We make servo drives and motors for machine builders and robot integrators, on our own lines and with our own tooling. They ask us for a 1 kW AC servo motor with a holding brake and an absolute encoder, to drive single axes that must not drop when power fails.

1. Output: 1 kW at 2,000 rpm, 4.77 N m continuous, 14.3 N m peak, top speed 3,000 rpm, from our 220 V three-phase drive, in air up to 40 °C.
2. Mounting: 130 mm square flange, pilot 110 h7 and 5 mm high, four 9 mm holes on a 145 mm circle, for M8 socket screws put in from behind.
3. Shaft: 22 h6, ending 55 mm before the mounting face, 49 mm usable, with a DIN 6885 A 8 x 7 x 32 key centred 35 mm before that face, and an M6 end thread.
4. Shaft loads: 490 N across at the key's middle and 196 N along, for 20,000 hours at 2,000 rpm.
5. With power off it holds 8 N m. Release is by 24 V DC, plus or minus 10%.
6. Position: 23 bits a turn, multi-turn, on 5 V, with the battery in the cable.
7. It takes our customers' cables: MIL-DTL-5015 inserts 18-10 (power and earth), 14S-7 (brake) and 18-1 (encoder), all facing one way.
8. Room: 195 mm behind the mounting face and 125 mm above the axis. Mass: 8 kg at most.
9. IP65 with plugs on, except at the shaft's passage, which may meet gearbox oil.
10. Encoder and brake can be replaced without taking out the rotor.
11. 10,000 a year, at a middle-market price.
12. We and our suppliers cover machining, grinding, casting, forging, pressing, extrusion, moulding, powder metal, sheet work, winding, circuit boards, heat treatment, plating and painting.

**Design reasoning**

**What the numbers ask for**

Stations below are distances behind the mounting face.

- The cross load acts at -35. With bearings centred at 13 and 85, the front one carries 490 x 120/72 = 817 N and the rear one 490 x 48/72 = 327 N.
- A pull of 196 N adds to the 90 N bearing preload, so the front bearing takes 286 N axially.
- With power off, 8 N m must hold when the lining is worn as well as new.
- The 195 mm must hold motor, brake and encoder in a row.

**Fitting three machines into 195 mm**

| Choice | Taken | Alternative | Why it loses |
|---|---|---|---|
| Winding | 12 single teeth, ends 9 mm high | distributed winding, allowing 20 mm ends | 174 + 22 = 196 mm, too long |
| Air gap | bore 72, stack 38 | bore 60 | the stack grows to 38 x (72/60)² = 55 mm; 191 mm leaves little room |
| Brake type | springs and friction disc | permanent-magnet brake | releases only in a window of current, which shifts with coil heat and the 10% supply tolerance |
| Brake place | behind the rear bearing | between front bearing and rotor | the rotor must come out to replace it |
| Middle housing | extruded frame, separate end shield | one casting | casting alloy conducts heat about half as well, and the bore needs draft |

The sections are flange 16, frame 60, end shield 26, brake housing 32 and encoder cap 40: 174 mm in all. The corners are notched along the body for the M8 screws. A 13 mm head clears the notch by 0.9 mm, so a 16 mm plain washer does not fit.

**Torque from a 72 x 38 mm air gap**

Rated torque needs a shear of 4.77/(2π x 0.036² x 0.038) = 15 kPa at the bore, and peak three times that. Ten poles of surface magnets and four 48-turn coils a phase give an estimated 57 V per 1,000 rpm, or 0.94 N m/A. Rated torque then takes 5.1 A, which is 6.5 A/mm² in 1.0 mm wire. At 3,000 rpm the back EMF is 171 V, which leaves room under 220 V for the winding's own drop, still to be worked out.

Cogging repeats every 6 degrees with 12 teeth and 10 poles. Two rows of magnets set 3 degrees apart oppose each other's cogging. An aramid band holds each row, with about 0.65 mm of air outside it.

**Holding a steel stator in an aluminium frame**

The stator ring measures 118.2 and the seat 118.0. Heating the frame to 180 °C opens it by 118 x 23e-6 x 160 = 0.43 mm, so the ring drops in. With the frame at 110 °C and the core at 115 °C, about 0.11 mm is lost. The least interference, 0.165 mm, keeps 0.05, so the fit stays tight. A 4 mm pin in the first tooth's back clocks the ring. Alone, it would carry peak torque at 14.3/0.059 = 242 N, or 19 MPa in shear.

**Shaft and bearings**

A 6206 is fixed in the flange by a keeper plate, and on the shaft by a collar and circlip. A 6204 floats in the end shield against a wave washer, so heat growth does not load the pair. With P = 0.56 x 817 + 2 x 286 = 1,030 N and a 19.5 kN rating, the front bearing lasts (19.5/1.03)³ = 6,800 million turns, or 57,000 h at 2,000 rpm.

The shaft is weakest at its two keyways. On the 18 mm core left at the output, bending and peak torque together give about 26 MPa. On the 14 mm core under the brake hub, 10 N m gives 19 MPa in shear, equivalent to 32 MPa. Even trebled for the keyways' notches, the higher makes 96 MPa, against a fatigue strength of about 250 MPa for C45.

**A brake that opens on a weak supply**

Six springs give (17.4 - 13.15) x 16 = 68 N each, 408 N in all. Two faces at a 36 mm mean radius with friction 0.35 hold 408 x 2 x 0.35 x 0.036 = 10.3 N m. When the gap has worn from 0.15 to 0.30 mm, 394 N leaves 9.9 N m. Worn, 8 N m holds down to a friction of 0.29.

The armature's section at the inner pole, π x 50 x 3.8 = 597 mm², saturates near 1.8 T. That limits the pull to about 700 N. For a hot coil at 21.6 V and a worn gap I estimate 440 N against 394 N, a thin margin. Springs 10% strong would need 433 N, so their tolerance must be set before production.

**Pieces and processes**

At 10,000 a year, dies and moulds pay for the shaped pieces. On the castings, machining is kept mainly to fits, joint faces and holes.

| Pieces | Material | Process |
|---|---|---|
| Front flange, end shield, brake housing, encoder cap | A380 | die-cast with draft and cored pockets; fits turned; painted |
| Pedestal | A380 | die-cast to size, bare feet |
| Frame | 6063-T6 | extruded, sawn, bored |
| Stator and rotor laminations | M400-50A, 0.5 mm | stamped, varnish-bonded |
| Tooth caps, coil former | PA6-GF30 V0 | injection moulded |
| Slot liners | polyester film laminate | die-cut, folded |
| Connection board | FR4 | four layers of 70 µm copper |
| Shaft | C45 | turned, seal track hardened, seats ground |
| Balance rings | 5052-H32 | stamped |
| Bearing keeper | S355 | stamped, countersunk |
| Brake body | S235 | turned, drilled |
| Armature, brake plate | S235 | stamped, ground |
| Friction disc | filled phenolic | hot pressed, faced, broached |
| Brake hub; spacers | sintered steel; sintered stainless | pressed, sintered, ground |
| Brake springs | spring steel | coiled |
| Encoder flexure | 301 stainless | stamped |
| Pedestal gasket | NBR sponge | die-cut |

Bought: encoder, bearings, shaft seal, magnets, receptacles, plugs, O-rings, keys, circlips and screws.

**Getting the leads out**

A ring board behind the coils makes the series links and the star. Its plug rises through a window in the end shield and stands 3 mm above the roof. The power receptacle therefore sits on a 24 mm pedestal, which also holds the looped leads and the earth lug. The brake leads loop under a boss on the brake housing. The encoder leads lie in an S inside the cap. All three sets are long enough to hold the receptacle or cap aside while the plug goes in.

**Sealing**

Each housing joint has a 1.5 mm O-ring in a 1.15 mm recess, squeezed 23%. Gaskets seal the receptacles and pedestal. The shaft seal's lip faces outward, toward the gearbox oil.

**Order of assembly and service**

1. Wind the teeth, close the ring, solder the board and shrink on the frame.
2. Build the rotor and balance it. Press the brake hub on with the shaft on the anvil, so that no bearing takes the force.
3. Fix the front bearing in the flange, press in the rotor, then add circlip and seal.
4. Lower the frame over the rotor and screw it to the flange.
5. Fit the end shield with its own two screws.
6. Add the brake, then its housing on four long screws.
7. Fit the encoder, set its zero, then add cap and receptacles.

Those two screws keep the rear bearing in place when the brake housing comes off. An M4 screw in the encoder hub's thread forces it off its cone. A new encoder needs its zero set again.

**Check against the brief**

| Need | Verdict |
|---|---|
| 1 Output | to be tested, above all winding temperature; the PA6 caps limit it before the class F wire |
| 2, 3 Interfaces | met: pilot 110 h7 x 5, four 9 mm holes on 145; shaft 22 h6 x 49, key 8 x 7 x 32 at -35, M6; without plain washers under the M8 heads |
| 4 Shaft loads | bearing fatigue life met by calculation, 57,000 h; grease life and seal wear to be tested |
| 5 Brake | 9.9 N m worn at friction 0.35; friction and worn release to be tested |
| 6 Position | met by the bought encoder: 23 bits, multi-turn, 5 V, with leads for the cable's battery |
| 7 Cables | met: inserts 18-10, 14S-7 and 18-1, all facing up |
| 8 Room | met: 174 of 195 mm behind, 113 of 125 mm above, cable plugs not counted |
| 8 Mass | met by estimate: the pieces add up to about 7 kg, not the 6.2 kg set in the program, so it must be weighed |
| 9 IP65, oil | to be tested |
| 10 Service | met: both come off from behind, while the end shield holds the rotor |
| 11 Volume | processes suit it |
| 11 Price | not costed |
| 12 Processes | met: all those in the table are covered, with spring coiling and varnish bonding as winding and die-cutting as pressing |

One more weakness stays open. Spline play lets the braked shaft rock about 0.5 degrees, and the armature's notches add 0.3 beyond half the brake's torque. The drive cannot hold position when power fails, so the buyer must say how far the axis may rock. If that is less, the splines and notches need closer fits.

design.py (build123d, millimetres) builds the pieces and their assembly, and ends with product, the parts list, where each made piece names the folder of its shop programs. Its other words: bodies: what moves as one, the first standing still; joins: how the copies of a body hold; joints: a tree, each at 0 in the pose drawn; after: joints that move first; stops: copies that meet at the end of a range; springs: their two ends; cables: drawn only; order: each copy with the way it comes from, and how far; show: about six seconds of the product at work; stands: false if it is held, hung or bolted down; mounted: what a wall, door or bench holds; in_place: wound, tied or threaded where it sits; carries: the load of its use; yearly: how many are made in a year; spec: the ratings, loads, sizes and flows of such a product; drives: what moves each axis; tools: tool points with their payload. Part 1 of 3:

FILE: design.py
"""AC servo motor: 130 mm flange, 1 kW, 2,000 rpm, with holding brake and absolute encoder.

Pieces are drawn with z along the shaft, toward the encoder, and y up. A size that ends in _AT is a
station: the distance behind the flange's mounting face.
"""

import math
from functools import cache

from build123d import *


# ---------------------------------------------------------------- all housings
SIDE = 130
HALF = SIDE / 2
NOTCH, NOTCH_WEB = 42, 8  # the corner notches clear the mounting bolts
EDGE_R, NOTCH_R = 2, 3
FRAME_AT, SHIELD_AT, HOUSING_AT, CAP_AT, END_AT = 16, 76, 102, 134, 174
DRAFT, CORE_DRAFT = 0.8, 2  # outside and inside of the die castings
STOCK = 0.5  # on cast faces that are machined
CAST_EDGE, CAST_FILLET = 0.6, 1.5
FRONT_REGISTER, STATOR_SEAT, REGISTER, CAP_REGISTER = 116, 118, 120, 59
SPIGOT, SPIGOT_WALL, SPIGOT_PLAY = 3, 1.5, 0.04
CORD, GLAND_WIDTH, GLAND_DEPTH = 1.5, 2.1, 1.15  # O-rings, squeezed 23%
LEAD_IN = 0.3
MAIN_SCREW, SHIELD_SCREW = (58.5, 35.5), (-60, 37)  # one of each pinwheel of M5 screws
TIE_HOLE, FRAME_TAP = 5.6, 14  # cored for M5; depth of the frame's threads
CLEAR = {3: 3.4, 4: 4.5, 5: 5.5}
PITCH = {3: 0.5, 4: 0.7, 5: 0.8, 6: 1.0}
WASHERS = {3: (5.6, 1.0), 4: (7.0, 1.2), 5: (8.8, 1.6)}  # DIN 7980: outside, thickness
COUNTERSINK = {3: 6.8, 4: 9}  # for ISO 10642

# ---------------------------------------------------------------- front flange
EAR, EAR_R = 12, 15
MOUNT_PCD, MOUNT_HOLE, MOUNT_CORE = 145, 9, 8.5  # servo flange 130: four M8 bolts
EDGE_BREAK = 0.4  # at both mouths of the mounting holes
PILOT, PILOT_HEIGHT, PILOT_WALL = 110, 5, 4.5  # servo flange 130: pilot 110 h7
COUNTERBORE, COUNTERBORE_DEPTH = 9.5, 7  # for the four screws into the frame
WEB, RIB, RIB_PITCH = 4, 3, 45
FACE_POCKET_DEPTH, FACE_POCKET_WALL = 8.5, 2.8  # pockets core out the mounting face
FACE_CORES = ((49.5, 34.6, 4.6), (49, 41.4, 5), (59.5, 45, 4.4), (60, -48.6, 4))  # x, y and diameter of holes that core out a corner
FRONT_BEARING, FRONT_BEARING_AT = (30, 62, 16), 5  # 6206
FRONT_RINGS = (40, 52)  # outside of the inner ring, inside of the outer
FRONT_SHOULDER, HUB_WALL = 56, 5
SEAL, SEAL_LIP = (28, 47, 7), 44  # DIN 3760; the press sleeve and the circlip pass through its seat
SEAL_AT = -PILOT_HEIGHT
KEEPER_AT = FRONT_BEARING_AT + FRONT_BEARING[2]
KEEPER_T, KEEPER_PCD, KEEPER_CORNER, KEEPER_BOSS, KEEPER_TAP = 3, 81, 7.5, 8, 8.5  # a square plate, screwed down before the rotor goes in
HUB_END_AT = KEEPER_AT - 0.15  # the bearing stands proud, so that the keeper squeezes its outer ring
BOSS_CORE, TAP_CORE = (5, 8.5), (2.8, 9)  # diameter and depth of the blind cores in each boss, from the dish and from inside

# ---------------------------------------------------------------- frame and power pedestal
FRAME_LENGTH = SHIELD_AT - FRAME_AT
GROOVES, GROOVE_WIDTH, GROOVE_R = ((21.5, 3), (27.5, 4)), 4, 0.6  # from the middle, depth
PEDESTAL, PEDESTAL_HEIGHT, PEDESTAL_R, POWER_AT = 36, 24, 1, 83
PEDESTAL_FLOOR, FOOT_D, FOOT_HEIGHT = 2, 5.8, 1.3  # the floor presses the gasket; four feet stand through it on bare metal and earth the pedestal
PEDESTAL_WELL, PEDESTAL_HOLE = 29, 3.5  # both cored, and measured at their narrow ends
SPONGE = 2  # the pedestal's gasket as cut; it is squeezed 35%
GASKET, GASKET_SQUEEZED = 1.5, 1.25  # under the receptacles: 17% with 0.25 N m on their screws
OPENING, OPENING_AT = (26, 15), 87  # in the pedestal's floor and gasket, over the phase plug and the earth screw
REGISTER_GROWTH = 0.1  # the stator's shrink fit opens the frame's rear register; it is bored so much under, and then takes the end shield with the usual play
REAR_REGISTER = REGISTER - REGISTER_GROWTH
SEAT_LEAD_IN = (1.5, 72.8)  # length of the cone that leads the stator into its seat, and the station of its mouth
STATOR_PIN, STATOR_PIN_HOLE, STATOR_PIN_AT, STATOR_PIN_SUNK = (4, 8), 3.98, 69, 0.1  # ISO 2338, under the pedestal's gasket: it clocks the stator and bears its torque

# ---------------------------------------------------------------- end shield
SHIELD_LENGTH = HOUSING_AT - SHIELD_AT
REAR_BEARING, REAR_BEARING_AT = (20, 47, 14), 78  # 6204
REAR_RINGS = (28.6, 39)
WAVE_WASHER, WAVE_HEIGHT, WAVE_GAP = (39.2, 47, 0.6), 2.2, 2  # inside, outside, strip; 3.94 high when free; it is split, and clings in its bore
WAVE_AT = REAR_BEARING_AT + REAR_BEARING[2]
SHIELD_WEB_AT, SHIELD_HOLE, SHIELD_BOSS, SHIELD_BOSS_AT = 94, 34, 9, 89.5  # the hole passes over the brake hub
SHIELD_POCKET_DEPTH, SHIELD_POCKET_WALL, JOINT_LAND = 21, 2.2, 2  # the frame's face shuts the pockets, with this land to its grooves and its gland
REAR_POCKET_R = 2  # behind the frame's grooves the lobes are cored from the rear joint face
WINDOW, WINDOW_R = (15.6, 8.4), 2.5  # in the roof, for the phase plug
EARTH_X, EARTH_AT, ROOF_DEPTH = 8.5, 86.5, 9  # the earth screw stands beside it on the bare roof; depth that passes the roof there

# ---------------------------------------------------------------- brake housing and encoder cap
HOUSING_LENGTH, HOUSING_WALL = CAP_AT - HOUSING_AT, 3.5
BOSS_WIDTH, BOSS_TOP, BOSS_X, BRAKE_PLUG_AT = 30.5, 72, 17.5, 118.5
POCKET_DEPTH, POCKET_WIDTH, POCKET_DRAFT = 9.5, 10, 3  # for the heads of the shield screws; the die's halves shut on each other along their edges
LOBE_CORE, CORNER_CORE, HEAD_CORE = (60.3, 27.3, 6), (35.6, 57.5, 7.4), (-59.3, 36.3, 6.4)  # x, y and diameter of holes that core out the lobes
TAIL_HOLE, FLEXURE_WELL = 13, 55
CAP_LENGTH, CAP_WALL = END_AT - CAP_AT, 3
CAP_BASE, CAP_STEP, CAP_CUP = (80.5, 6), (70.5, 11), 63.5  # diameter and height; diameter at the cup's root
CAP_PCD, CAP_SCALLOP, CAP_BOSS, CAP_BOSS_AT = 75, 8.4, 9, 126
NECK_WIDTH, NECK_TOP, ENCODER_PLUG_AT = 35, 44, 156.5
NECK_POCKET = (29, 8, 5.5)  # it cores out the neck from the joint face: width, height, depth

# ---------------------------------------------------------------- receptacles, MIL-DTL-5015 box mount
SHELL_18 = dict(flange=34.9, thick=3, holes=27, thread=28.6, pitch=25.4 / 18, height=18.2, nose=1, bore=24.6, barrel=25.4, passage=29, floor=3)  # 1 1/8-18
SHELL_14 = dict(flange=30.2, thick=2.5, holes=23, thread=22.2, pitch=25.4 / 20, height=14, nose=1.8, bore=17.6, barrel=19, passage=25, floor=2)  # 7/8-20
SHELL_CORNER, SHELL_NECK, SHELL_KEY, BARREL_LENGTH, CUP_LENGTH = 4, 1.6, 1.5, 7, 4
POWER_PINS = dict(d=2.4, below=2, places=[(-3.4, -3.4), (3.4, -3.4), (3.4, 3.4), (-3.4, 3.4)])  # insert 18-10: earth, U, W, V
BRAKE_PINS = dict(d=1.6, below=2, places=[(-2.6, 1.5), (2.6, 1.5), (0, -3)])  # insert 14S-7
ENCODER_PINS = dict(d=1.6, below=7, places=[(-2.6, 6.5), (-6.3, 2.1), (-6.3, -2.6), (-2.6, -6.5), (0, 2.1), (0, -2.6), (2.6, -6.5), (6.3, -2.6), (6.3, 2.1), (2.6, 6.5)])  # insert 18-1
PLUG_TAP, ROOF_TAP, CAP_TAP = 6, 5.3, 5.8  # depths of the M3 threads under the receptacles, in the frame, and for the cap

# ---------------------------------------------------------------- stator: 12 teeth, 4 coils of 48 turns a phase
# Warm, it gives 57 V per 1,000 rpm, 4.8 N m at 5.1 A and 14.3 N m at 16 A.
TEETH, STACK, STACK_AT, LAMINATION = 12, 38, 34.5, 0.5
LAYERS = round(STACK / LAMINATION)
TOOTH_ANGLE = 360 / TEETH
# The frame is shrunk on at 180 C. Of 0.165 to 0.2 of interference, 0.05 or more is left with the frame at 110 C and the core at 115.
STATOR_D, STATOR_BORE = STATOR_SEAT + 0.2, 72
STATOR_SQUEEZE = (STATOR_D - STATOR_SEAT) / 4  # each tooth is drawn so far toward the axis, as if ring and frame gave way alike
BACK_GROOVE = (4.2, 56.6)  # for the stator pin: width, and its floor from the axis
TOOTH_WIDTH, SHOE_BACK, SHOE_TIP, YOKE_FACE, SLOT_ROOT = 11, 37.8, (36.4, 8.4), 51, 0.4
TONGUE_R, TONGUE_WIDTH, TONGUE_HEIGHT = 55.8, 3.6, 1.4
PEGS, PEG_PLAY, PEG_LENGTH = ((54.2, 2.5), (38.4, 1.6)), 0.1, 3  # radius and diameter of the two holes that hold a tooth cap
BRIDGE, CAP_FENCE, FENCE_WALL, FENCE_WIDTHS = 3, 9, 1.4, (16, 25)  # tooth cap: under the wire, and the two walls beside it
TERMINAL, TERMINAL_PLACE, TERMINAL_AT, TERMINAL_FIT = (1.2, 10), (52.8, 6), 2, 0.01  # two pins in each rear cap: size, place, foot above the stack; their knurl is drawn plain
POST_D, POST_HEIGHT = 3.6, 6  # a coil's end passes the fence over the post, and is wrapped and soldered on the pin
BOARD_PEG, BOARD_PEG_R, BOARD_POST = (2, 3.6), 52.5, 3  # it stands higher than the pins, and finds the board first
LINER, LINER_OVERHANG, LINER_FLAP = 0.25, 2.5, 9.6  # 2.75 of creepage to the core; how far the flap on the shoe reaches from the tooth's middle
LINER_FOLD, LINER_PLAY = (15, 50), 0.15  # the flap that folds over the coil, so that two films part the phases: width and length; to the middle of the slot
COIL_GAP, COIL_BUILD, WIRE = 0.5, 5, 1.0  # to the middle of the slot; five layers at most; copper
BOARD_AT = STACK_AT + STACK + CAP_FENCE
BOARD_D, BOARD_BORE, BOARD_T = 112, 65, 1.6
PIN_PLAY, BOARD_PEG_PLAY = 0.3, 0.2  # in the board's holes
FIRST_TOOTH = 90  # its angle from +x
PHASE_SOCKET, PHASE_PLUG, PHASE_PITCH, PHASE_DEPTH = (16.8, 13, 9), (13.8, 5.4, 24.5), 4.2, 7  # width, height, length; how deep the plug sits
PHASE_X, PHASE_MOUTH, PHASE_AT = -4, 50.5, BOARD_AT + BOARD_T + 5.1  # the socket looks up, under the shield's window
PHASE_PADS = {"U": (PHASE_X + PHASE_PITCH, 44), "W": (PHASE_X, 40), "V": (PHASE_X - PHASE_PITCH, 44)}
PHASE_TAIL = (1.3, 2.2)  # the socket's solder pins

# ---------------------------------------------------------------- rotor: 10 poles, two rows of magnets
POLES, ROW_OFFSET = 10, 3  # half a cogging period
CORE_D, CORE_BORE, CORE_HOLE, CORE_HOLE_R, CORE_PIP = 63, 32, 8, 23.5, (0.6, 1.2)
MAGNET_WIDTH, MAGNET_CROWN, MAGNET_EDGE, WRAP = 18, 3.5, 1.3, 0.3
RING_D, RING_BORE, RING_T, RING_HOLE, RING_HOLE_R = 68, 32.2, 2, 4, 27  # balance rings, bonded on with the magnets; the holes take the weights

# ---------------------------------------------------------------- brake: 6 springs of 68 N on two faces at R36 give 10 N m
# At 100 C and 21.6 V the coil pulls 700 N across the new gap, and 440 N, against 394 N of springs, when that has worn to twice as much.
BRAKE_AT, BRAKE_D, BRAKE_BORE, BRAKE_LENGTH = 98, 96, 36, 16.5
BRAKE_REGISTER, BRAKE_RECESS = BRAKE_D + 0.15, 1.5
COIL_GROOVE, COIL_DEPTH, POTTING, POTTING_SUNK = (50, 78), 12.7, 0.8, 0.2
FORMER, FORMER_PLAY = 0.9, 0.2  # the coil's former lines the groove's floor and the inner pole; resin covers the other two sides
GATE_FLAT = 0.6  # on the former's rim: it keeps the gate's stub off the brake body
COIL_AT, COIL_HEIGHT = BRAKE_AT + BRAKE_LENGTH - COIL_DEPTH, COIL_DEPTH - FORMER - POTTING - POTTING_SUNK
BRAKE_PCD, BRAKE_LEAD_HOLE, BRAKE_LEAD_ANGLE, BRAKE_LEAD_Z = 87, 5, 75, 11
BRAKE_SOCKET, BRAKE_PLUG, BRAKE_PITCH, BRAKE_DEPTH = (12, 9, 6.5), (6.6, 3.6, 9), 2.5, 5  # on the rim, under the receptacle; how deep the plug sits
SOCKET_FOOT, SOCKET_REACH = 0.5, 5  # the socket stands clear of the armature, with its mouth this far behind its shank
BRAKE_GAP, ARMATURE_T, DISC_T, PLATE_T = 0.15, 3.8, 3, 3.8  # spacers and armature are ground and the disc is faced, which holds the gap within 0.03
ARMATURE_AT = BRAKE_AT + BRAKE_LENGTH + BRAKE_GAP
DISC_AT = ARMATURE_AT + ARMATURE_T
PLATE_AT = DISC_AT + DISC_T
SPACER_D, SPACER_PLAY, SPACER_LENGTH, SPACER_TAP = 7.5, 0.2, BRAKE_GAP + ARMATURE_T + DISC_T, 6.5
SPRING_D, SPRING_WIRE, SPRING_FREE, SPRING_POCKET = 6.2, 1.1, 17.4, (6.5, 13)
SPRING_FITTED = SPRING_POCKET[1] + BRAKE_GAP
DISC_D, LINING_BORE, LINING_STEP, PLATE_BORE = 78.5, 66, 0.4, 58
DISC_BOSS = (38, 5)  # round its splines: diameter, and height over the front lining
SPLINES, SPLINE_TIP, SPLINE_ROOT, SPLINE_WIDTHS = 12, 31, 27, (2.8, 4.6)  # a tooth's width at its tip and root
FLANK_PLAY, TIP_PLAY = 0.06, 0.2  # 0.5 degrees of backlash; the armature's notches add 0.3 beyond half the brake's torque
HUB_CHAMFER, DISC_CHAMFER = (0.7, 0.9, 1.2), (0.4, 0.5, 0.8)  # on the flanks, on the tips, and along the shaft; they catch a disc that lies 1.5 off centre
HUB_LAND, HUB_LEAD_IN = 0.15, 0.5  # the flat that the punch leaves round each chamfer; in the bore
HUB_LENGTH, HUB_AT = 18, 107

# ---------------------------------------------------------------- encoder
FLEXURE_AT, FLEXURE_T = CAP_AT + SPIGOT, 0.3
FLEXURE_D, FLEXURE_BORE, FLEXURE_LUG = 53, 14, 7  # the plate lies over the well, free to move
FLEXURE_EAR, FLEXURE_TAB, LEAF, LEAF_SLOT = (22.5, -9), (-6, 14), (1.2, 17.5), 1.2  # one of each pair; width and length of a leaf, from its screw
ENCODER_AT = FLEXURE_AT + FLEXURE_T
ENCODER_D, ENCODER_LENGTH, ENCODER_PAD, ENCODER_BASE = 40, 18.7, 0.8, 11
ENCODER_HUB, ENCODER_DISC, ENCODER_DISC_AT, CENTRE_SCREW_AT = 12, (32, 1), 151, 151
FORCING_THREAD = 4  # in the hub: the M3 centre screw passes through it, and an M4 screw forces the hub off its cone
ENCODER_BOARD_AT = ENCODER_AT + ENCODER_LENGTH
CHIP, CHIPS = (9, 7, 1.6), [(-11.5, 0), (0, 12), (11.5, 0)]
SOCKET, SOCKET_Y, PLUG, PLUG_PITCH = (11, 5, 4.4), -8, (9.4, 5.5, 2.8), 1.25

# ---------------------------------------------------------------- shaft
SHAFT_D, SHAFT_END_AT, SHOULDER_AT = 22, -55, -6  # 22 h6 x 49
SHAFT_KEY, SHAFT_KEY_AT = (8, 7, 32, 4), -35  # DIN 6885 A: width, height, length, depth in the shaft
HUB_KEY, HUB_KEYWAY = (5, 5, 16, 3), 2.3  # DIN 6885 A
END_TAP, TAIL_TAP = 16, 8  # depths of M6 and M3
COLLAR, REAR_COLLAR, BRAKE_NECK, HUB_SEAT, TAIL = 36, 26, 19.5, 17, 12
TAPER_D, TAPER, TAPER_AT, SHAFT_TAIL_AT = 9, 1 / 10, 135, 146  # the encoder's 1:10 cone
BEARING_FIT, KNURL_FIT, KEY_FIT, HUB_FIT = 0.01, 0.1, 0.02, 0.02  # all tight; the hub's keyway is 5 JS9
RELIEF = (2, 0.2)
CIRCLIPS = {  # DIN 471: thickness, groove, lug, width, plier hole, lug width, gap, length of shaft beyond the groove
    30: (1.5, 28.6, 5, 3.5, 2, 4, 4.2, 2.2),
    20: (1.2, 19, 4, 2.6, 2, 4, 3.6, 1.7),
    17: (1.0, 16.2, 3.8, 2.3, 1.7, 3.4, 3.3, 1.9),
}
CLIP_PLAY = 0.1
FRONT_CLIP_AT, REAR_CLIP_AT, HUB_CLIP_AT = FRONT_BEARING_AT - CIRCLIPS[30][0], WAVE_AT, HUB_AT + HUB_LENGTH
CLIP_GROOVES = {30: FRONT_CLIP_AT - CLIP_PLAY, 20: REAR_CLIP_AT, 17: HUB_CLIP_AT}  # where each begins

UP = (Align.CENTER, Align.CENTER, Align.MIN)
DOWN = (Align.CENTER, Align.CENTER, Align.MAX)


# ================================================================ patterns and sketches
def lean(height, angle=CORE_DRAFT):
    return height * math.tan(math.radians(angle))


def turn(point, angle):
    c, s = math.cos(math.radians(angle)), math.sin(math.radians(angle))
    return (point[0] * c - point[1] * s, point[0] * s + point[1] * c, *point[2:])


def around(point, count, start=0):
    return [turn(point, start + 360 * k / count) for k in range(count)]


MAIN_HOLES, SHIELD_HOLES = around(MAIN_SCREW, 4), around(SHIELD_SCREW, 2)
MOUNT_HOLES, KEEPER_HOLES, CAP_HOLES = around((MOUNT_PCD / 2, 0), 4, 45), around((KEEPER_PCD / 2, 0), 4), around((CAP_PCD / 2, 0), 4, 45)
BRAKE_HOLES, SPACER_HOLES, SPRING_HOLES = around((BRAKE_PCD / 2, 0), 3), around((BRAKE_PCD / 2, 0), 3, 60), around((BRAKE_PCD / 2, 0), 6, 30)
FLEXURE_EARS, FLEXURE_TABS = around(FLEXURE_EAR, 2), around(FLEXURE_TAB, 2)
KEEPER_CORNERS = around((KEEPER_PCD / 2, 0), 4, 45)
TOOTH_ANGLES = [FIRST_TOOTH + k * TOOTH_ANGLE for k in range(TEETH)]
TERMINALS = [(TERMINAL_PLACE[0], side * TERMINAL_PLACE[1]) for side in (-1, 1)]  # a coil's start and finish


def plug_holes(shell, x=0, y=0):
    return [(x + u, y + v) for u, v in around((shell["holes"] / 2, shell["holes"] / 2), 4)]


def outline(points, plane=Plane.XY):
    """A face through corners (u, v) or (u, v, radius)."""
    clockwise = sum(a[0] * b[1] - a[1] * b[0] for a, b in zip(points, points[1:] + points[:1])) < 0
    with BuildSketch(plane) as sketch:
        Polygon(*[p[:2] for p in (points[::-1] if clockwise else points)], align=None)
        for radius in sorted({p[2] for p in points if len(p) == 3}):
            fillet([v for v in sketch.vertices() if any(math.dist((v.X, v.Y), p[:2]) < 1e-4 for p in points if p[2:] == (radius,))], radius)
    return sketch.sketch


def section(points):
    """Half the section of a round piece, through corners (r, z)."""
    return outline(points, Plane.XZ)


def ring(inside, outside, z0, z1):
    return section([(inside / 2, z0), (outside / 2, z0), (outside / 2, z1), (inside / 2, z1)])


def roof(height):
    """The level plane at that height over the axis; (u, v) is (x, -z)."""
    return Plane((0, height, 0), x_dir=(1, 0, 0), z_dir=(0, 1, 0))


def on_roof(height, places):
    return [roof(height).location * Location((x, -z)) for x, z in places]


def body_corners():
    quarter = [(HALF, NOTCH, EDGE_R), (NOTCH + NOTCH_WEB, NOTCH, NOTCH_R), (NOTCH, NOTCH + NOTCH_WEB, NOTCH_R), (NOTCH, HALF, EDGE_R)]
    return [turn(p, angle) for angle in range(0, 360, 90) for p in quarter]


def drill_depth(thread, depth):
    return depth + 1.5 * PITCH[thread]


@cache
def tapped_hole(thread, depth):
    """A blind thread, its core hole and the 140 degree drill point, from z = 0 downward."""
    core, bottom = (thread - PITCH[thread]) / 2, -drill_depth(thread, depth)
    with BuildPart() as hole:
        revolve(section([(0, 0), (thread / 2, 0), (thread / 2, -depth), (core, -depth), (core, bottom), (0, bottom - lean(core, 20))]), Axis.Z)
    return hole.part


def spigot_cut(register, face, way):
    """What the lathe takes from a joint face, round a spigot that points along way."""
    r, end = (register - SPIGOT_PLAY) / 2, face + way * SPIGOT
    inside, beyond = register / 2 - SPIGOT_WALL - 1, end + way
    return section([(SIDE, face), (r, face), (r, end - way * LEAD_IN), (r - LEAD_IN, end), (inside, end), (inside, beyond), (SIDE, beyond)])


def cast_spigot(diameter, face, height):
    """Section of a spigot as cast, with its stock and a fillet at the root; it points down where height is negative."""
    way = math.copysign(1, height)
    r, root, end = diameter / 2 + STOCK, face + way * STOCK, face + height + way * STOCK
    return section([(0, face), (r + 1, face), (r + 1, root), (r + 0.1, root, CAST_EDGE), (r, end), (0, end)])


def gland(register, face, way):
    """Corners of the O-ring's recess at the mouth of a register; way points into the metal."""
    r, floor = register / 2, face + way * GLAND_DEPTH
    return [(r + GLAND_WIDTH, face), (r + GLAND_WIDTH, floor), (r + LEAD_IN, floor), (r, floor + way * LEAD_IN)]


def register_cut(register):
    """What the lathe takes from the open end of a cup: the joint face, the gland and the register."""
    depth = SPIGOT + 1
    return section([(0, -1), (SIDE, -1), (SIDE, 0), *gland(register, 0, 1), (register / 2, depth), (register / 2 - 2, depth + 2), (0, depth + 2)])


def floor_edges(builder, z):
    """Where walls, ribs and bosses meet the floor at that level."""
    return builder.faces().filter_by(Plane.XY).filter_by_position(Axis.Z, z - 0.01, z + 0.01).edges()


def core_pins(places, d, z, depth):
    """Tapered pins of the die, d across at z."""
    with BuildPart() as pins:
        with Locations(*[(x, y, z) for x, y in places]):
            Cone(d / 2, d / 2 - lean(depth, 1.2), depth, align=UP)
    return pins.part


# ================================================================ housings
def face_pockets():
    """One in each side of the mounting face, from a mounting hole's boss to the next counterbore."""
    wall = FACE_POCKET_WALL
    start, end = -MOUNT_HOLES[0][1] + MOUNT_HOLE / 2 + wall + 0.5, MAIN_SCREW[1] - COUNTERBORE / 2 - wall + 0.5
    with BuildPart() as pockets:
        with BuildSketch(Plane.XY.offset(-STOCK)) as plan:
            with Locations((HALF - wall, start)):
                Rectangle(HALF / 2, end - start, align=(Align.MAX, Align.MIN))
            Circle(FRONT_REGISTER / 2, mode=Mode.SUBTRACT)
            fillet(plan.vertices(), CAST_FILLET)
        pocket = extrude(amount=FACE_POCKET_DEPTH + STOCK, taper=CORE_DRAFT)
        with PolarLocations(0, 3, 90, 270):
            add(pocket)
        add([core_pins(around((x, y), 4), d, -STOCK, FACE_POCKET_DEPTH + STOCK) for x, y, d in FACE_CORES])
        fillet(floor_edges(pockets, FACE_POCKET_DEPTH), CAST_EDGE)
    return pockets.part


@cache
def cast_front_flange():
    pilot, spigot_end, hub_end = -PILOT_HEIGHT - STOCK, FRAME_AT + SPIGOT + STOCK, HUB_END_AT + STOCK
    wall, seat, hub = FRONT_REGISTER / 2 - SPIGOT_WALL, FRONT_BEARING[1] / 2 - STOCK, FRONT_BEARING[1] / 2 + HUB_WALL
    dish, seal, seal_floor, shoulder = PILOT / 2 - PILOT_WALL, SEAL[1] / 2, SEAL_AT + SEAL[2] - STOCK, FRONT_BEARING_AT + STOCK
    with BuildPart() as flange:
        with BuildSketch(Plane.XY.offset(-STOCK)):
            RectangleRounded(*[SIDE - 2 * lean(EAR + STOCK, DRAFT)] * 2, EAR_R)
        plate = extrude(amount=EAR + STOCK)
        draft(plate.faces().filter_by(Plane.XY, reverse=True), Plane.XY.offset(-STOCK), -DRAFT)
        extrude(outline(body_corners(), Plane.XY.offset(EAR)), FRAME_AT + STOCK - EAR, taper=DRAFT)
        revolve(cast_spigot(PILOT, 0, -PILOT_HEIGHT), Axis.Z)
        revolve(cast_spigot(FRONT_REGISTER, FRAME_AT, SPIGOT), Axis.Z)
        # dish in the pilot, and the room for the end windings
        revolve(section([(seal + WEB, pilot), (seal + WEB + 0.3, 0, CAST_FILLET), (dish - 0.3, 0, CAST_FILLET), (dish, pilot)]), Axis.Z, mode=Mode.SUBTRACT)
        revolve(section([(0, WEB), (wall - lean(spigot_end - WEB), WEB), (wall, spigot_end), (0, spigot_end)]), Axis.Z, mode=Mode.SUBTRACT)
        # bearing hub with the keeper's bosses, and ribs
        with Locations((0, 0, WEB)):
            Cone(hub + lean(hub_end - WEB), hub, hub_end - WEB, align=UP)
        with BuildSketch(Plane.XY.offset(WEB)):
            with PolarLocations(0, 2, 0, 180):
                SlotCenterToCenter(KEEPER_PCD, KEEPER_BOSS + 2 * lean(hub_end - WEB))
        extrude(amount=hub_end - WEB, taper=CORE_DRAFT)
        with BuildSketch(Plane.XY.offset(WEB)):
            with PolarLocations((hub + wall) / 2, 360 // RIB_PITCH):
                Rectangle(wall - hub + 2, RIB + 2 * lean(FRAME_AT - WEB))
        extrude(amount=FRAME_AT - WEB, taper=CORE_DRAFT)
        room = [edge for edge in flange.edges().filter_by_position(Axis.Z, WEB - 0.01, FRAME_AT + 0.01) if math.hypot(edge.center().X, edge.center().Y) < wall]
        fillet([edge for edge in room if edge.is_interior], CAST_FILLET)
        revolve(section([(0, WEB + STOCK), (FRONT_SHOULDER / 2 - STOCK - 0.1, WEB + STOCK, CAST_EDGE), (FRONT_SHOULDER / 2 - STOCK, shoulder), (seat - 0.3, shoulder, CAST_EDGE), (seat, hub_end), (0, hub_end)]), Axis.Z, mode=Mode.SUBTRACT)
        revolve(section([(0, pilot), (seal - STOCK, pilot), (seal - STOCK - 0.2, seal_floor, CAST_EDGE), (0, seal_floor)]), Axis.Z, mode=Mode.SUBTRACT)
        with Locations(*[(x, y, -STOCK) for x, y in MOUNT_HOLES]):
            Cone(MOUNT_CORE / 2, MOUNT_CORE / 2 - lean(EAR + STOCK, 1.5), EAR + STOCK, align=UP, mode=Mode.SUBTRACT)
        with Locations(*[(x, y, -STOCK) for x, y in MAIN_HOLES]):
            Cone(COUNTERBORE / 2 + lean(COUNTERBORE_DEPTH), COUNTERBORE / 2, COUNTERBORE_DEPTH + STOCK, align=UP, mode=Mode.SUBTRACT)
        add(face_pockets(), mode=Mode.SUBTRACT)
        add(core_pins(MAIN_HOLES, CLEAR[5] - STOCK, COUNTERBORE_DEPTH, FRAME_AT + STOCK - COUNTERBORE_DEPTH), mode=Mode.SUBTRACT)
        add(core_pins(KEEPER_HOLES, BOSS_CORE[0], 0, BOSS_CORE[1]), mode=Mode.SUBTRACT)
        with Locations(*[(x, y, hub_end) for x, y in KEEPER_HOLES]):
            Cone(TAP_CORE[0] / 2 - lean(TAP_CORE[1]), TAP_CORE[0] / 2, TAP_CORE[1], align=DOWN, mode=Mode.SUBTRACT)
    return flange.part


def make_front_flange():
    seat, seal, seal_floor = FRONT_BEARING[1] / 2, SEAL[1] / 2, SEAL_AT + SEAL[2]
    pilot, dish = PILOT / 2 - 0.01, PILOT / 2 - PILOT_WALL
    with BuildPart() as flange:
        add(cast_front_flange())
        revolve(spigot_cut(FRONT_REGISTER, FRAME_AT, 1), Axis.Z, mode=Mode.SUBTRACT)
        revolve(section([(SIDE, 0), (pilot, 0), (pilot, SEAL_AT + 0.5), (pilot - 0.5, SEAL_AT), (0, SEAL_AT), (0, SEAL_AT - 1), (SIDE, SEAL_AT - 1)]), Axis.Z, mode=Mode.SUBTRACT)
        # seal bore, bearing seat and the hub's end
        revolve(section([(0, SEAL_AT), (seal + 0.5, SEAL_AT), (seal, SEAL_AT + 0.5), (seal, seal_floor), (SEAL_LIP / 2, seal_floor), (SEAL_LIP / 2, WEB),
                         (FRONT_SHOULDER / 2, WEB), (FRONT_SHOULDER / 2, FRONT_BEARING_AT), (seat, FRONT_BEARING_AT), (seat, HUB_END_AT - 0.5), (seat + 0.5, HUB_END_AT),
                         (dish, HUB_END_AT), (dish, HUB_END_AT + 1), (0, HUB_END_AT + 1)]), Axis.Z, mode=Mode.SUBTRACT)
        with Locations(*[Location(p, (180, 0, 0)) for p in MOUNT_HOLES], *[(x, y, EAR) for x, y in MOUNT_HOLES]):
            CounterSinkHole(MOUNT_HOLE / 2, MOUNT_HOLE / 2 + EDGE_BREAK, EAR, 90)
        with Locations(*[(x, y, HUB_END_AT) for x, y in KEEPER_HOLES]):
            add(tapped_hole(4, KEEPER_TAP), mode=Mode.SUBTRACT)
        with Locations(*MAIN_HOLES):
            Hole(CLEAR[5] / 2)
    return flange.part


def frame_corners():
    """The extrusion's outline: the body's, with four cooling grooves in each side."""
    side = []
    for middle, depth in sorted([*GROOVES, *[(-m, d) for m, d in GROOVES]]):
        a, b = middle - GROOVE_WIDTH / 2, middle + GROOVE_WIDTH / 2
        side += [(HALF, a, GROOVE_R), (HALF - depth, a, GROOVE_R), (HALF - depth, b, GROOVE_R), (HALF, b, GROOVE_R)]
    return [turn(p, angle) for angle in range(0, 360, 90) for p in side + body_corners()[:4]]


def pedestal_holes(start, end):
    """The pedestal's screws that fall between two stations, measured from the first."""
    return [(x, s - start) for x, s in plug_holes(SHELL_18, 0, POWER_AT) if start < s < end]


def stator_seat():
    """Corners of the frame's bore, from the front register over the stator's shoulder and seat to the rear register."""
    shoulder, mouth = STACK_AT - FRAME_AT, SEAT_LEAD_IN[1] - FRAME_AT
    return [(FRONT_REGISTER / 2, shoulder), (STATOR_SEAT / 2, shoulder), (STATOR_SEAT / 2, mouth - SEAT_LEAD_IN[0]), (REAR_REGISTER / 2, mouth)]


def make_frame():
    with BuildPart() as frame:
        extrude(outline(frame_corners()), FRAME_LENGTH)
        with Locations(*[Location(p, (180, 0, 0)) for p in MAIN_HOLES], *[(x, y, FRAME_LENGTH) for x, y in MAIN_HOLES + SHIELD_HOLES]):
            add(tapped_hole(5, FRAME_TAP), mode=Mode.SUBTRACT)
        # both registers, and the stator's seat with its shoulder, lead-in and pin hole
        revolve(section([(0, 0), *gland(FRONT_REGISTER, 0, 1), *stator_seat(), *gland(REAR_REGISTER, FRAME_LENGTH, -1)[::-1], (0, FRAME_LENGTH)]), Axis.Z, mode=Mode.SUBTRACT)
        with Locations(*on_roof(HALF, [(0, STATOR_PIN_AT - FRAME_AT)])):
            CounterSinkHole(STATOR_PIN_HOLE / 2, STATOR_PIN_HOLE / 2 + LEAD_IN, ROOF_DEPTH, 90)
        with Locations(*on_roof(HALF, pedestal_holes(FRAME_AT, SHIELD_AT))):
            add(tapped_hole(3, ROOF_TAP), mode=Mode.SUBTRACT)
    return frame.part


def shield_pockets():
    """They core out the eight lobes from the front joint face, outside the O-ring and beyond the frame's last groove."""
    x, land = HALF - SHIELD_POCKET_WALL, REGISTER / 2 + GLAND_WIDTH + JOINT_LAND
    low, high = GROOVES[-1][0] + GROOVE_WIDTH / 2 + JOINT_LAND, NOTCH - SHIELD_POCKET_WALL
    corners = [(x, low), (x, high), *[(math.sqrt(land**2 - y**2), y) for y in (high, low)]]
    with BuildPart() as pockets:
        for angle in range(0, 360, 90):
            extrude(outline([turn((*p, CAST_FILLET), angle) for p in corners], Plane.XY.offset(-STOCK)), SHIELD_POCKET_DEPTH + STOCK, taper=1.5)
        fillet(floor_edges(pockets, SHIELD_POCKET_DEPTH), CAST_EDGE)
        mirror(about=Plane.XZ)
    return pockets.part


def shield_rear_pockets():
    """They lie behind the frame's grooves, with a floor toward them; the brake housing shuts them."""
    x, land = HALF - SHIELD_POCKET_WALL, REGISTER / 2 + GLAND_WIDTH + JOINT_LAND
    y, mouth = GROOVES[-1][0] + GROOVE_WIDTH / 2 + JOINT_LAND - SHIELD_POCKET_WALL, Plane.XY.offset(SHIELD_LENGTH + STOCK)
    corners = [(x, y), (math.sqrt(land**2 - y**2), y), (x, math.sqrt(land**2 - x**2))]
    with BuildPart() as pockets:
        for angle in range(0, 360, 90):
            pocket = extrude(outline([turn((*p, REAR_POCKET_R), angle) for p in corners], mouth), -SHIELD_POCKET_DEPTH - STOCK, mode=Mode.PRIVATE)
            add(pocket.solid().draft(pocket.faces().filter_by(Plane.XY, reverse=True), mouth, -1))
        fillet(floor_edges(pockets, SHIELD_LENGTH - SHIELD_POCKET_DEPTH), CAST_EDGE)
        mirror(about=Plane.XZ)
    return pockets.part


@cache
def cast_end_shield():
    front, rear = -SPIGOT - STOCK, SHIELD_LENGTH + SPIGOT + STOCK
    web, pad, hub_end, floor = SHIELD_WEB_AT - SHIELD_AT, BRAKE_AT - SHIELD_AT + STOCK, REAR_BEARING_AT - SHIELD_AT - STOCK, WAVE_AT + WAVE_HEIGHT - SHIELD_AT - STOCK
    wall, seat, hub, boss = REGISTER / 2 - SPIGOT_WALL, REAR_BEARING[1] / 2 - STOCK, REAR_BEARING[1] / 2 + HUB_WALL - 1, SHIELD_BOSS_AT - SHIELD_AT
    length, brake = SHIELD_LENGTH + 2 * STOCK, BRAKE_D / 2 - STOCK
    with BuildPart() as shield:
        extrude(outline(body_corners(), Plane.XY.offset(-STOCK)), length, taper=DRAFT)
        with BuildSketch(Plane.XY.offset(-STOCK)):  # pad for the pedestal
            with Locations((0, HALF + STOCK + 0.1)):
                Rectangle(PEDESTAL + 1, WEB, align=(Align.CENTER, Align.MAX))
        extrude(amount=length, taper=DRAFT)
        revolve(cast_spigot(REGISTER, 0, -SPIGOT), Axis.Z)
        revolve(cast_spigot(REGISTER, SHIELD_LENGTH, SPIGOT), Axis.Z)
        # the room for the connection board, and the brake's side with its register
        revolve(section([(0, front), (wall, front), (wall - lean(web - front, 1.2), web), (0, web)]), Axis.Z, mode=Mode.SUBTRACT)
        revolve(section([(0, pad), (brake - 0.1, pad, CAST_EDGE), (brake, pad + BRAKE_RECESS), (brake + RIB, pad + BRAKE_RECESS), (brake + RIB + 0.3, pad - 1, CAST_EDGE),
                         (wall - lean(rear - pad), pad - 1, CAST_EDGE), (wall, rear), (0, rear)]), Axis.Z, mode=Mode.SUBTRACT)
        # bearing hub, ribs, and bosses for the brake
        with Locations((0, 0, web)):
            Cone(hub, hub + lean(web - hub_end), web - hub_end, align=DOWN)
            with Locations(*BRAKE_HOLES):
                Cone(SHIELD_BOSS / 2, SHIELD_BOSS / 2 + lean(web - boss), web - boss, align=DOWN)
        with BuildSketch(Plane.XY.offset(web - WEB)):
            with PolarLocations((hub + wall) / 2, 4, 180, 240):  # none behind the phase socket
                Rectangle(wall - hub + 2, RIB)
        extrude(amount=WEB, taper=-CORE_DRAFT)
        fillet(floor_edges(shield, web), CAST_EDGE)
        revolve(section([(0, hub_end), (seat, hub_end), (seat - 0.3, floor, CAST_EDGE), (0, floor)]), Axis.Z, mode=Mode.SUBTRACT)
        with Locations(*[(x, y, -STOCK) for x, y in MAIN_HOLES + SHIELD_HOLES]):
            Cone(TIE_HOLE / 2 + lean(length, 1), TIE_HOLE / 2, length, align=UP, mode=Mode.SUBTRACT)
        add([shield_pockets(), shield_rear_pockets()], mode=Mode.SUBTRACT)
    return shield.part


def make_end_shield():
    hub_end, floor, pad = REAR_BEARING_AT - SHIELD_AT, WAVE_AT + WAVE_HEIGHT - SHIELD_AT, BRAKE_AT - SHIELD_AT
    seat, register, hole = REAR_BEARING[1] / 2, BRAKE_REGISTER / 2, SHIELD_HOLE / 2
    with BuildPart() as shield:
        add(cast_end_shield())
        revolve(spigot_cut(REGISTER, 0, -1), Axis.Z, mode=Mode.SUBTRACT)
        revolve(spigot_cut(REGISTER, SHIELD_LENGTH, 1), Axis.Z, mode=Mode.SUBTRACT)
        # bearing seat, and the brake's register and face
        revolve(section([(0, 0), (seat + 6, 0), (seat + 6, hub_end), (seat + 0.5, hub_end), (seat, hub_end + 0.5), (seat, floor), (hole, floor), (hole, pad),
                         (register, pad), (register, SHIELD_LENGTH), (0, SHIELD_LENGTH)]), Axis.Z, mode=Mode.SUBTRACT)
        with Locations(*BRAKE_HOLES):
            Hole(4 / 2)  # M4
        with Locations(roof(HALF)):
            Box(SIDE, SIDE, 2, align=UP, mode=Mode.SUBTRACT)
        with BuildSketch(roof(HALF)):
            with Locations((PHASE_X, SHIELD_AT - PHASE_AT)):
                RectangleRounded(*WINDOW, WINDOW_R)
        extrude(amount=-ROOF_DEPTH, mode=Mode.SUBTRACT)
        with Locations(*on_roof(HALF, [(EARTH_X, EARTH_AT - SHIELD_AT)])):
            Hole(4 / 2, ROOF_DEPTH)  # M4
        with Locations(*on_roof(HALF, pedestal_holes(SHIELD_AT, HOUSING_AT))):
            add(tapped_hole(3, PLUG_TAP), mode=Mode.SUBTRACT)
    return shield.part


def head_pockets():
    """For the shield screws' heads, open to the side and to the notch."""
    x, y = SHIELD_SCREW[0] + POCKET_WIDTH / 2, SHIELD_SCREW[1] - POCKET_WIDTH / 2
    corners = [(x, y, POCKET_WIDTH / 2), (x, NOTCH + 1), (-HALF - 1, NOTCH + 1), (-HALF - 1, y)]
    with BuildPart() as pockets:
        for angle in (0, 180):
            extrude(outline([turn(p, angle) for p in corners], Plane.XY.offset(-STOCK)), POCKET_DEPTH + STOCK, taper=POCKET_DRAFT)
    return pockets.part


def passage(shell, x, z, seat):
    """The slide's core through a receptacle's seat."""
    r, reach = shell["passage"] / 2, 26
    with BuildPart() as core:
        with Locations(*on_roof(seat, [(x, z)])):
            Cone(r - lean(reach), r + lean(reach), 2 * reach)
    return core.part


def housing_passage():
    return passage(SHELL_14, BOSS_X, BRAKE_PLUG_AT - HOUSING_AT, BOSS_TOP)


@cache
def housing_room():
    wall, floor, boss = REGISTER / 2 - STOCK, HOUSING_LENGTH - HOUSING_WALL, CAP_BOSS_AT - HOUSING_AT
    with BuildPart() as room:
        revolve(section([(0, -STOCK), (wall, -STOCK), (wall - lean(floor, 1.5), floor), (0, floor)]), Axis.Z)
        with Locations(*[(x, y, boss) for x, y in CAP_HOLES]):
            Cone(CAP_BOSS / 2, CAP_BOSS / 2 + 0.3, floor - boss, align=UP, mode=Mode.SUBTRACT)
        fillet(floor_edges(room, floor), CAST_FILLET)
    return room.part


def housing_cores():
    """Blind holes in the lobes, but for the one under the receptacle's boss; in the free corners; and behind the screw heads."""
    (x, y, d), depth = LOBE_CORE, HOUSING_LENGTH - HOUSING_WALL
    lobes = [p for p in around((x, y), 4) + around((x, -y), 4) if math.dist(p, (BOSS_X, HALF)) > BOSS_WIDTH / 2]
    return [core_pins(lobes, d, -STOCK, 4 * d), core_pins(around(CORNER_CORE[:2], 2), CORNER_CORE[2], -STOCK, depth), core_pins(around(HEAD_CORE[:2], 2), HEAD_CORE[2], POCKET_DEPTH, depth - POCKET_DEPTH)]


@cache
def cast_brake_housing():
    length, seat, ring_end = HOUSING_LENGTH + STOCK, HOUSING_LENGTH + STOCK, HOUSING_LENGTH + SPIGOT + STOCK
    with BuildPart() as housing:
        extrude(outline(body_corners(), Plane.XY.offset(-STOCK)), length, taper=DRAFT)
        with BuildSketch(Plane.XY.offset(-STOCK)):  # boss for the brake receptacle
            with Locations((BOSS_X, BOSS_TOP + 2 * STOCK)):
                Rectangle(BOSS_WIDTH + 1, 20, align=(Align.CENTER, Align.MAX))
        extrude(amount=length, taper=DRAFT)
        rim = housing.faces().sort_by(Axis.Z)[-1].outer_wire().edges()
        fillet([edge for edge in rim if edge.center().Y < BOSS_TOP], CAST_EDGE)
        # seat and spigot for the cap; two lugs inside the spigot carry the encoder's flexure
        revolve(section([(FLEXURE_WELL / 2 - 0.2, HOUSING_LENGTH), (CAP_BASE[0] / 2 + 0.1, HOUSING_LENGTH), (CAP_BASE[0] / 2, seat), (CAP_REGISTER / 2 + STOCK + 0.1, seat, CAST_EDGE),
                         (CAP_REGISTER / 2 + STOCK, ring_end), (FLEXURE_WELL / 2, ring_end)]), Axis.Z)
        with BuildSketch(Plane.XY.offset(ring_end)):
            for x, y in FLEXURE_EARS:
                with Locations(Location((x, y), math.degrees(math.atan2(y, x)))):
                    Circle(FLEXURE_LUG / 2)
                    Rectangle(CAP_REGISTER / 2 - 1 - math.hypot(x, y), FLEXURE_LUG, align=(Align.MIN, Align.CENTER))
        extrude(amount=HOUSING_LENGTH - ring_end, taper=-2 * CORE_DRAFT)
        add(housing_room(), mode=Mode.SUBTRACT)
        add(housing_passage(), mode=Mode.SUBTRACT)
        with Locations(*[(x, y, -STOCK) for x, y in MAIN_HOLES]):
            Cone(TIE_HOLE / 2 + lean(length, 1), TIE_HOLE / 2, length, align=UP, mode=Mode.SUBTRACT)
        add(housing_cores(), mode=Mode.SUBTRACT)
        add(head_pockets(), mode=Mode.SUBTRACT)
    return housing.part


def make_brake_housing():
    with BuildPart() as housing:
        add(cast_brake_housing())
        revolve(register_cut(REGISTER), Axis.Z, mode=Mode.SUBTRACT)
        revolve(spigot_cut(CAP_REGISTER, HOUSING_LENGTH, 1), Axis.Z, mode=Mode.SUBTRACT)
        split(bisect_by=Plane.XY.offset(HOUSING_LENGTH + SPIGOT), keep=Keep.BOTTOM)
        split(bisect_by=roof(BOSS_TOP), keep=Keep.BOTTOM)
        Hole(TAIL_HOLE / 2)
        with Locations(*FLEXURE_EARS):
            Hole(3 / 2)  # M3
        with Locations(*[(x, y, HOUSING_LENGTH) for x, y in CAP_HOLES]):
            add(tapped_hole(3, CAP_TAP), mode=Mode.SUBTRACT)
        with Locations(*on_roof(BOSS_TOP, plug_holes(SHELL_14, BOSS_X, BRAKE_PLUG_AT - HOUSING_AT))):
            add(tapped_hole(3, PLUG_TAP), mode=Mode.SUBTRACT)
    return housing.part


def cap_passage():
    return passage(SHELL_18, 0, ENCODER_PLUG_AT - CAP_AT, NECK_TOP)


@cache
def cap_room():
    wall, floor = CAP_REGISTER / 2 - STOCK, CAP_LENGTH - CAP_WALL
    with BuildPart() as room:
        revolve(section([(0, -STOCK), (wall + 0.1, -STOCK), (wall + 0.1 - lean(floor, 1.5), floor, CAST_FILLET), (0, floor)]), Axis.Z)
    return room.part


@cache
def cast_encoder_cap():
    (base, base_top), (step, step_top), cup = CAP_BASE, CAP_STEP, CAP_CUP / 2
    with BuildPart() as cap:
        revolve(section([(0, -STOCK), (base / 2, -STOCK), (base / 2 - lean(base_top), base_top, CAST_EDGE), (step / 2, base_top), (step / 2 - lean(step_top - base_top), step_top, CAST_EDGE),
                         (cup, step_top, CAST_EDGE), (cup - lean(CAP_LENGTH - step_top, 1), CAP_LENGTH), (0, CAP_LENGTH)]), Axis.Z)
        with Locations(*[(x, y, base_top) for x, y in CAP_HOLES]):
            Cone(CAP_SCALLOP / 2, CAP_SCALLOP / 2 + 0.2, step_top - base_top, align=UP, mode=Mode.SUBTRACT)
        with BuildSketch(Plane.XY.offset(-STOCK)):  # neck for the receptacle
            with Locations((0, NECK_TOP + 2 * STOCK + 0.2)):
                Rectangle(NECK_WIDTH, NECK_TOP / 2, align=(Align.CENTER, Align.MAX))
        extrude(amount=CAP_LENGTH + STOCK, taper=DRAFT)
        rim = cap.faces().sort_by(Axis.Z)[-1].outer_wire().edges()
        fillet([edge for edge in rim if edge.center().Y < NECK_TOP], CAST_EDGE)
        with BuildSketch(Plane.XY.offset(-STOCK)):
            with Locations((0, NECK_TOP - CAP_WALL)):
                RectangleRounded(*NECK_POCKET[:2], 2, align=(Align.CENTER, Align.MAX))
        extrude(amount=NECK_POCKET[2] + STOCK, taper=2 * CORE_DRAFT, mode=Mode.SUBTRACT)
        fillet(floor_edges(cap, NECK_POCKET[2]), CAST_FILLET)
        add(cap_room(), mode=Mode.SUBTRACT)
        add(cap_passage(), mode=Mode.SUBTRACT)
    return cap.part


def make_encoder_cap():
    with BuildPart() as cap:
        add(cast_encoder_cap())
        revolve(register_cut(CAP_REGISTER), Axis.Z, mode=Mode.SUBTRACT)
        split(bisect_by=roof(NECK_TOP), keep=Keep.BOTTOM)
        with Locations(*CAP_HOLES):
            Hole(CLEAR[3] / 2)
        with Locations(*on_roof(NECK_TOP, plug_holes(SHELL_18, 0, ENCODER_PLUG_AT - CAP_AT))):
            add(tapped_hole(3, PLUG_TAP), mode=Mode.SUBTRACT)
    return cap.part


def pedestal_opening():
    with BuildSketch() as opening:
        with Locations((0, POWER_AT - OPENING_AT)):
            SlotOverall(*OPENING)
    return opening.sketch


def make_pedestal():
    well, depth, length = PEDESTAL_WELL / 2, PEDESTAL_HEIGHT - PEDESTAL_FLOOR, PEDESTAL_HEIGHT + FOOT_HEIGHT
    with BuildPart() as pedestal:
        with BuildSketch():
            RectangleRounded(PEDESTAL, PEDESTAL, PEDESTAL_R)
        extrude(amount=PEDESTAL_HEIGHT, taper=DRAFT)
        with Locations((0, 0, PEDESTAL_FLOOR)):
            Cone(well, well + lean(depth, 1.2), depth, align=UP, mode=Mode.SUBTRACT)
        fillet(floor_edges(pedestal, PEDESTAL_FLOOR), CAST_EDGE)
        extrude(pedestal_opening(), PEDESTAL_FLOOR + CAST_EDGE, taper=-CORE_DRAFT, mode=Mode.SUBTRACT)
        with Locations(*[(x, y, -FOOT_HEIGHT) for x, y in plug_holes(SHELL_18)]):
            Cone(FOOT_D / 2 - lean(FOOT_HEIGHT), FOOT_D / 2, FOOT_HEIGHT, align=UP)
            Cone(PEDESTAL_HOLE / 2, PEDESTAL_HOLE / 2 + lean(length, 1), length, align=UP, mode=Mode.SUBTRACT)
    return pedestal.part


def make_pedestal_gasket():
    """It covers the seam between frame and shield and the stator pin, and is open only over the plug and the earth screw, and round the feet."""
    with BuildPart() as gasket:
        with BuildSketch():
            RectangleRounded(PEDESTAL + 0.4, PEDESTAL + 0.4, PEDESTAL_R)
            add(pedestal_opening(), mode=Mode.SUBTRACT)
        extrude(amount=SPONGE)
        with Locations(*plug_holes(SHELL_18)):
            Hole(FOOT_D / 2)
    return gasket.part

def make_bearing_keeper():
    side = 2 * (KEEPER_CORNERS[0][0] + KEEPER_CORNER)
    with BuildPart() as keeper:
        with BuildSketch():
            RectangleRounded(side, side, KEEPER_CORNER)
            Circle(FRONT_SHOULDER / 2, mode=Mode.SUBTRACT)
        extrude(amount=KEEPER_T)
        with Locations(*[(x, y, KEEPER_T) for x, y in KEEPER_CORNERS]):
            CounterSinkHole(CLEAR[4] / 2, COUNTERSINK[4] / 2, counter_sink_angle=90)
    return keeper.part


# ================================================================ stator; each tooth is drawn along +x
def make_stator_lamination():
    half, tooth = TOOTH_ANGLE / 2, TOOTH_WIDTH / 2
    side = [(STATOR_BORE / 2 - 3, SHOE_TIP[1]), (*SHOE_TIP, 0.3), (SHOE_BACK, tooth + 1.5, 0.5), (SHOE_BACK, tooth, SLOT_ROOT), (YOKE_FACE, tooth, SLOT_ROOT), (YOKE_FACE, lean(YOKE_FACE, half))]
    joint = [(TONGUE_R - TONGUE_WIDTH / 2, 0), (TONGUE_R, TONGUE_HEIGHT, 0.5), (TONGUE_R + TONGUE_WIDTH / 2, 0), (HALF, 0)]  # a tongue on one side, its groove on the other
    with BuildPart() as lamination:
        with BuildSketch():
            add(outline(side + [turn(p, half) for p in joint] + [turn(p, -half) for p in joint[::-1]] + [(p[0], -p[1], *p[2:]) for p in side[::-1]]))
            Circle(STATOR_D / 2, mode=Mode.INTERSECT)
            Circle(STATOR_BORE / 2, mode=Mode.SUBTRACT)
            with Locations((BACK_GROOVE[1], 0)):
                RectangleRounded(TOOTH_WIDTH, BACK_GROOVE[0], SLOT_ROOT, align=(Align.MIN, Align.CENTER), mode=Mode.SUBTRACT)
            for r, d in PEGS:
                with Locations((r, 0)):
                    Circle(d / 2, mode=Mode.SUBTRACT)
        extrude(amount=LAMINATION)
    return lamination.part


def make_tooth_cap():
    fence, (peg, peg_height) = YOKE_FACE + FENCE_WALL / 2, BOARD_PEG
    with BuildPart() as cap:
        with BuildSketch():
            with Locations((SHOE_BACK - FENCE_WALL / 2, 0)):
                Rectangle(YOKE_FACE - SHOE_BACK + FENCE_WALL, TOOTH_WIDTH, align=(Align.MIN, Align.CENTER))
        extrude(amount=BRIDGE, taper=1)
        fillet(cap.edges().group_by(Axis.Z)[-1].filter_by(Axis.X), 0.8)
        with BuildSketch():  # the walls that hold the winding and carry the board
            with Locations((SHOE_BACK - FENCE_WALL / 2, 0)):
                RectangleRounded(FENCE_WALL, FENCE_WIDTHS[0], 0.4)
            with Locations((fence, 0)):
                RectangleRounded(FENCE_WALL, FENCE_WIDTHS[1], 0.4)
        extrude(amount=CAP_FENCE, taper=1)
        fillet(floor_edges(cap, BRIDGE).filter_by(Axis.Y), 0.4)
        with BuildSketch():  # foot
            with Locations((fence, 0)):
                Rectangle(PEGS[0][0] + 2 - fence, 6, align=(Align.MIN, Align.CENTER))
        extrude(amount=FENCE_WALL, taper=1)
        with Locations(*TERMINALS):  # posts for the pins
            Cone(POST_D / 2 - 0.05, POST_D / 2 - 0.05 - lean(POST_HEIGHT, 1), POST_HEIGHT, align=UP)
        with BuildSketch(Plane.XY.offset(POST_HEIGHT)):  # notches for the coil's ends
            with Locations(*TERMINALS):
                Rectangle(2 * POST_D, POST_D)
        extrude(amount=CAP_FENCE, taper=-CORE_DRAFT, mode=Mode.SUBTRACT)
        with Locations(*[(x, y, TERMINAL_AT) for x, y in TERMINALS]):
            Cylinder((TERMINAL[0] - TERMINAL_FIT) / 2, POST_HEIGHT, align=UP, mode=Mode.SUBTRACT)
        with Locations((BOARD_PEG_R, 0)):  # post and peg for the board
            Cone(BOARD_POST / 2 - 0.05, BOARD_POST / 2 - 0.05 - lean(CAP_FENCE, 1), CAP_FENCE, align=UP)
        with Locations((BOARD_PEG_R, 0, CAP_FENCE)):
            Cone(peg / 2, peg / 2 - lean(peg_height, 7), peg_height, align=UP)
        for r, d in PEGS:
            with Locations((r, 0)):
                Cone((d - PEG_PLAY) / 2 - 0.1, (d - PEG_PLAY) / 2, PEG_LENGTH, align=DOWN)
    return cap.part


def liner_fold(inward, x):
    """The point at x on the line that lies so far inside the folded flap's outer face."""
    return (x, lean(x, TOOTH_ANGLE / 2) - (LINER_PLAY + inward) / math.cos(math.radians(TOOTH_ANGLE / 2)))


def make_slot_liner():
    """A channel round one side of the coil. Its long flap is creased, held open for winding, and folded down after."""
    tooth, t, half, (width, length) = TOOTH_WIDTH / 2, LINER, TOOTH_ANGLE / 2, LINER_FOLD
    corner, across = Vector(liner_fold(0, YOKE_FACE)), Vector(turn((0, -t), half))
    root, tip = (corner - Vector(turn((s, 0), half)) for s in (lean(2 * t, 45 + half / 2), width))
    end = [(p.X, p.Y) for p in (tip, tip + across)]
    channel = [(SHOE_BACK, LINER_FLAP), (SHOE_BACK, tooth, 2 * t), (YOKE_FACE, tooth, 2 * t), (corner.X, corner.Y, 2 * t), *end,
               (*liner_fold(t, YOKE_FACE - t), t), (YOKE_FACE - t, tooth + t, t), (SHOE_BACK + t, tooth + t, t), (SHOE_BACK + t, LINER_FLAP)]
    with BuildPart() as liner:
        extrude(outline(channel), STACK / 2 + LINER_OVERHANG, both=True)
        extrude(outline([*end, *[(p.X, p.Y) for p in (root + across, root)]]), length / 2, both=True)  # the flap runs on between the end turns
    return liner.part


def make_coil():
    """The winding's envelope, about the middle of the stack, with its two ends wrapped round their pins."""
    inner, outer = SHOE_BACK + 2 * LINER, YOKE_FACE - 2 * LINER
    width, length = TOOTH_WIDTH + 2 * LINER, STACK + 2 * BRIDGE
    with BuildPart() as coil:
        for x in (inner, outer):
            build = min(lean(x, TOOTH_ANGLE / 2) - COIL_GAP - width / 2, COIL_BUILD)
            with BuildSketch(Plane.YZ.offset(x)):
                RectangleRounded(width + 2 * build, length + 2 * build, build + 1)
        loft()
        with BuildSketch(Plane.YZ):
            RectangleRounded(width, length, BRIDGE - LINER_OVERHANG)
        extrude(amount=HALF, mode=Mode.SUBTRACT)
        with BuildSketch(Plane.XY.offset(STACK / 2 + POST_HEIGHT)):
            with Locations(*TERMINALS):
                Rectangle(TERMINAL_PLACE[0] - outer + WIRE, WIRE, align=(Align.MAX, Align.CENTER))
                Circle(TERMINAL[0] / 2 + WIRE)
                Circle(TERMINAL[0] / 2, mode=Mode.SUBTRACT)
        extrude(amount=WIRE)
    return coil.part


def coil_pads():
    """For each tooth, the pins of its start and finish."""
    return [[turn(p, angle) for p in TERMINALS] for angle in TOOTH_ANGLES]


def make_connection_board():
    with BuildPart() as board:
        revolve(ring(BOARD_BORE, BOARD_D, 0, BOARD_T), Axis.Z)
        with Locations(*[pad for pair in coil_pads() for pad in pair]):
            Hole((TERMINAL[0] + PIN_PLAY) / 2)
        with PolarLocations(BOARD_PEG_R, TEETH, FIRST_TOOTH):
            Hole((BOARD_PEG[0] + BOARD_PEG_PLAY) / 2)
        with Locations(*PHASE_PADS.values()):
            Hole((PHASE_TAIL[0] + PIN_PLAY) / 2)
    return board.part


# ================================================================ rotor
def shaft_steps():
    """The shaft from the drive end to the tail: diameter, and the station where that step ends."""
    return [(SHAFT_D - 0.01, SHOULDER_AT), (SEAL[0], CLIP_GROOVES[30] - CIRCLIPS[30][7]), (FRONT_BEARING[0] + BEARING_FIT, KEEPER_AT), (COLLAR, STACK_AT - RING_T),
            (CORE_BORE + KNURL_FIT, STACK_AT + STACK + RING_T + 1), (REAR_COLLAR, REAR_BEARING_AT), (REAR_BEARING[0] + BEARING_FIT, REAR_CLIP_AT + CIRCLIPS[20][0] + CLIP_PLAY + CIRCLIPS[20][7]),
            (BRAKE_NECK, HUB_AT), (HUB_SEAT + HUB_FIT, HUB_CLIP_AT + CIRCLIPS[17][0] + CLIP_PLAY + CIRCLIPS[17][7]), (TAIL, TAPER_AT)]


def shaft_corners():
    """Its outline (r, z), each step with a lead-in chamfer."""
    steps, corners, start = shaft_steps(), [], SHAFT_END_AT
    for k, (d, end) in enumerate(steps):
        before, after = steps[k - 1][0] if k else 0, steps[k + 1][0] if k + 1 < len(steps) else TAPER_D
        first, last = (min(0.5, (d - other) / 2) for other in (before, after))
        corners += [(d / 2 - first, start), (d / 2, start + first)] if first > 0 else [(d / 2, start)]
        corners += [(d / 2, end - last), (d / 2 - last, end)] if last > 0 else [(d / 2, end)]
        start = end
    corners += [(TAPER_D / 2, TAPER_AT), ((TAPER_D - TAPER * (SHAFT_TAIL_AT - TAPER_AT)) / 2, SHAFT_TAIL_AT)]
    return [p for p, q in zip(corners, [(0, 0)] + corners) if math.dist(p, q) > 1e-6]
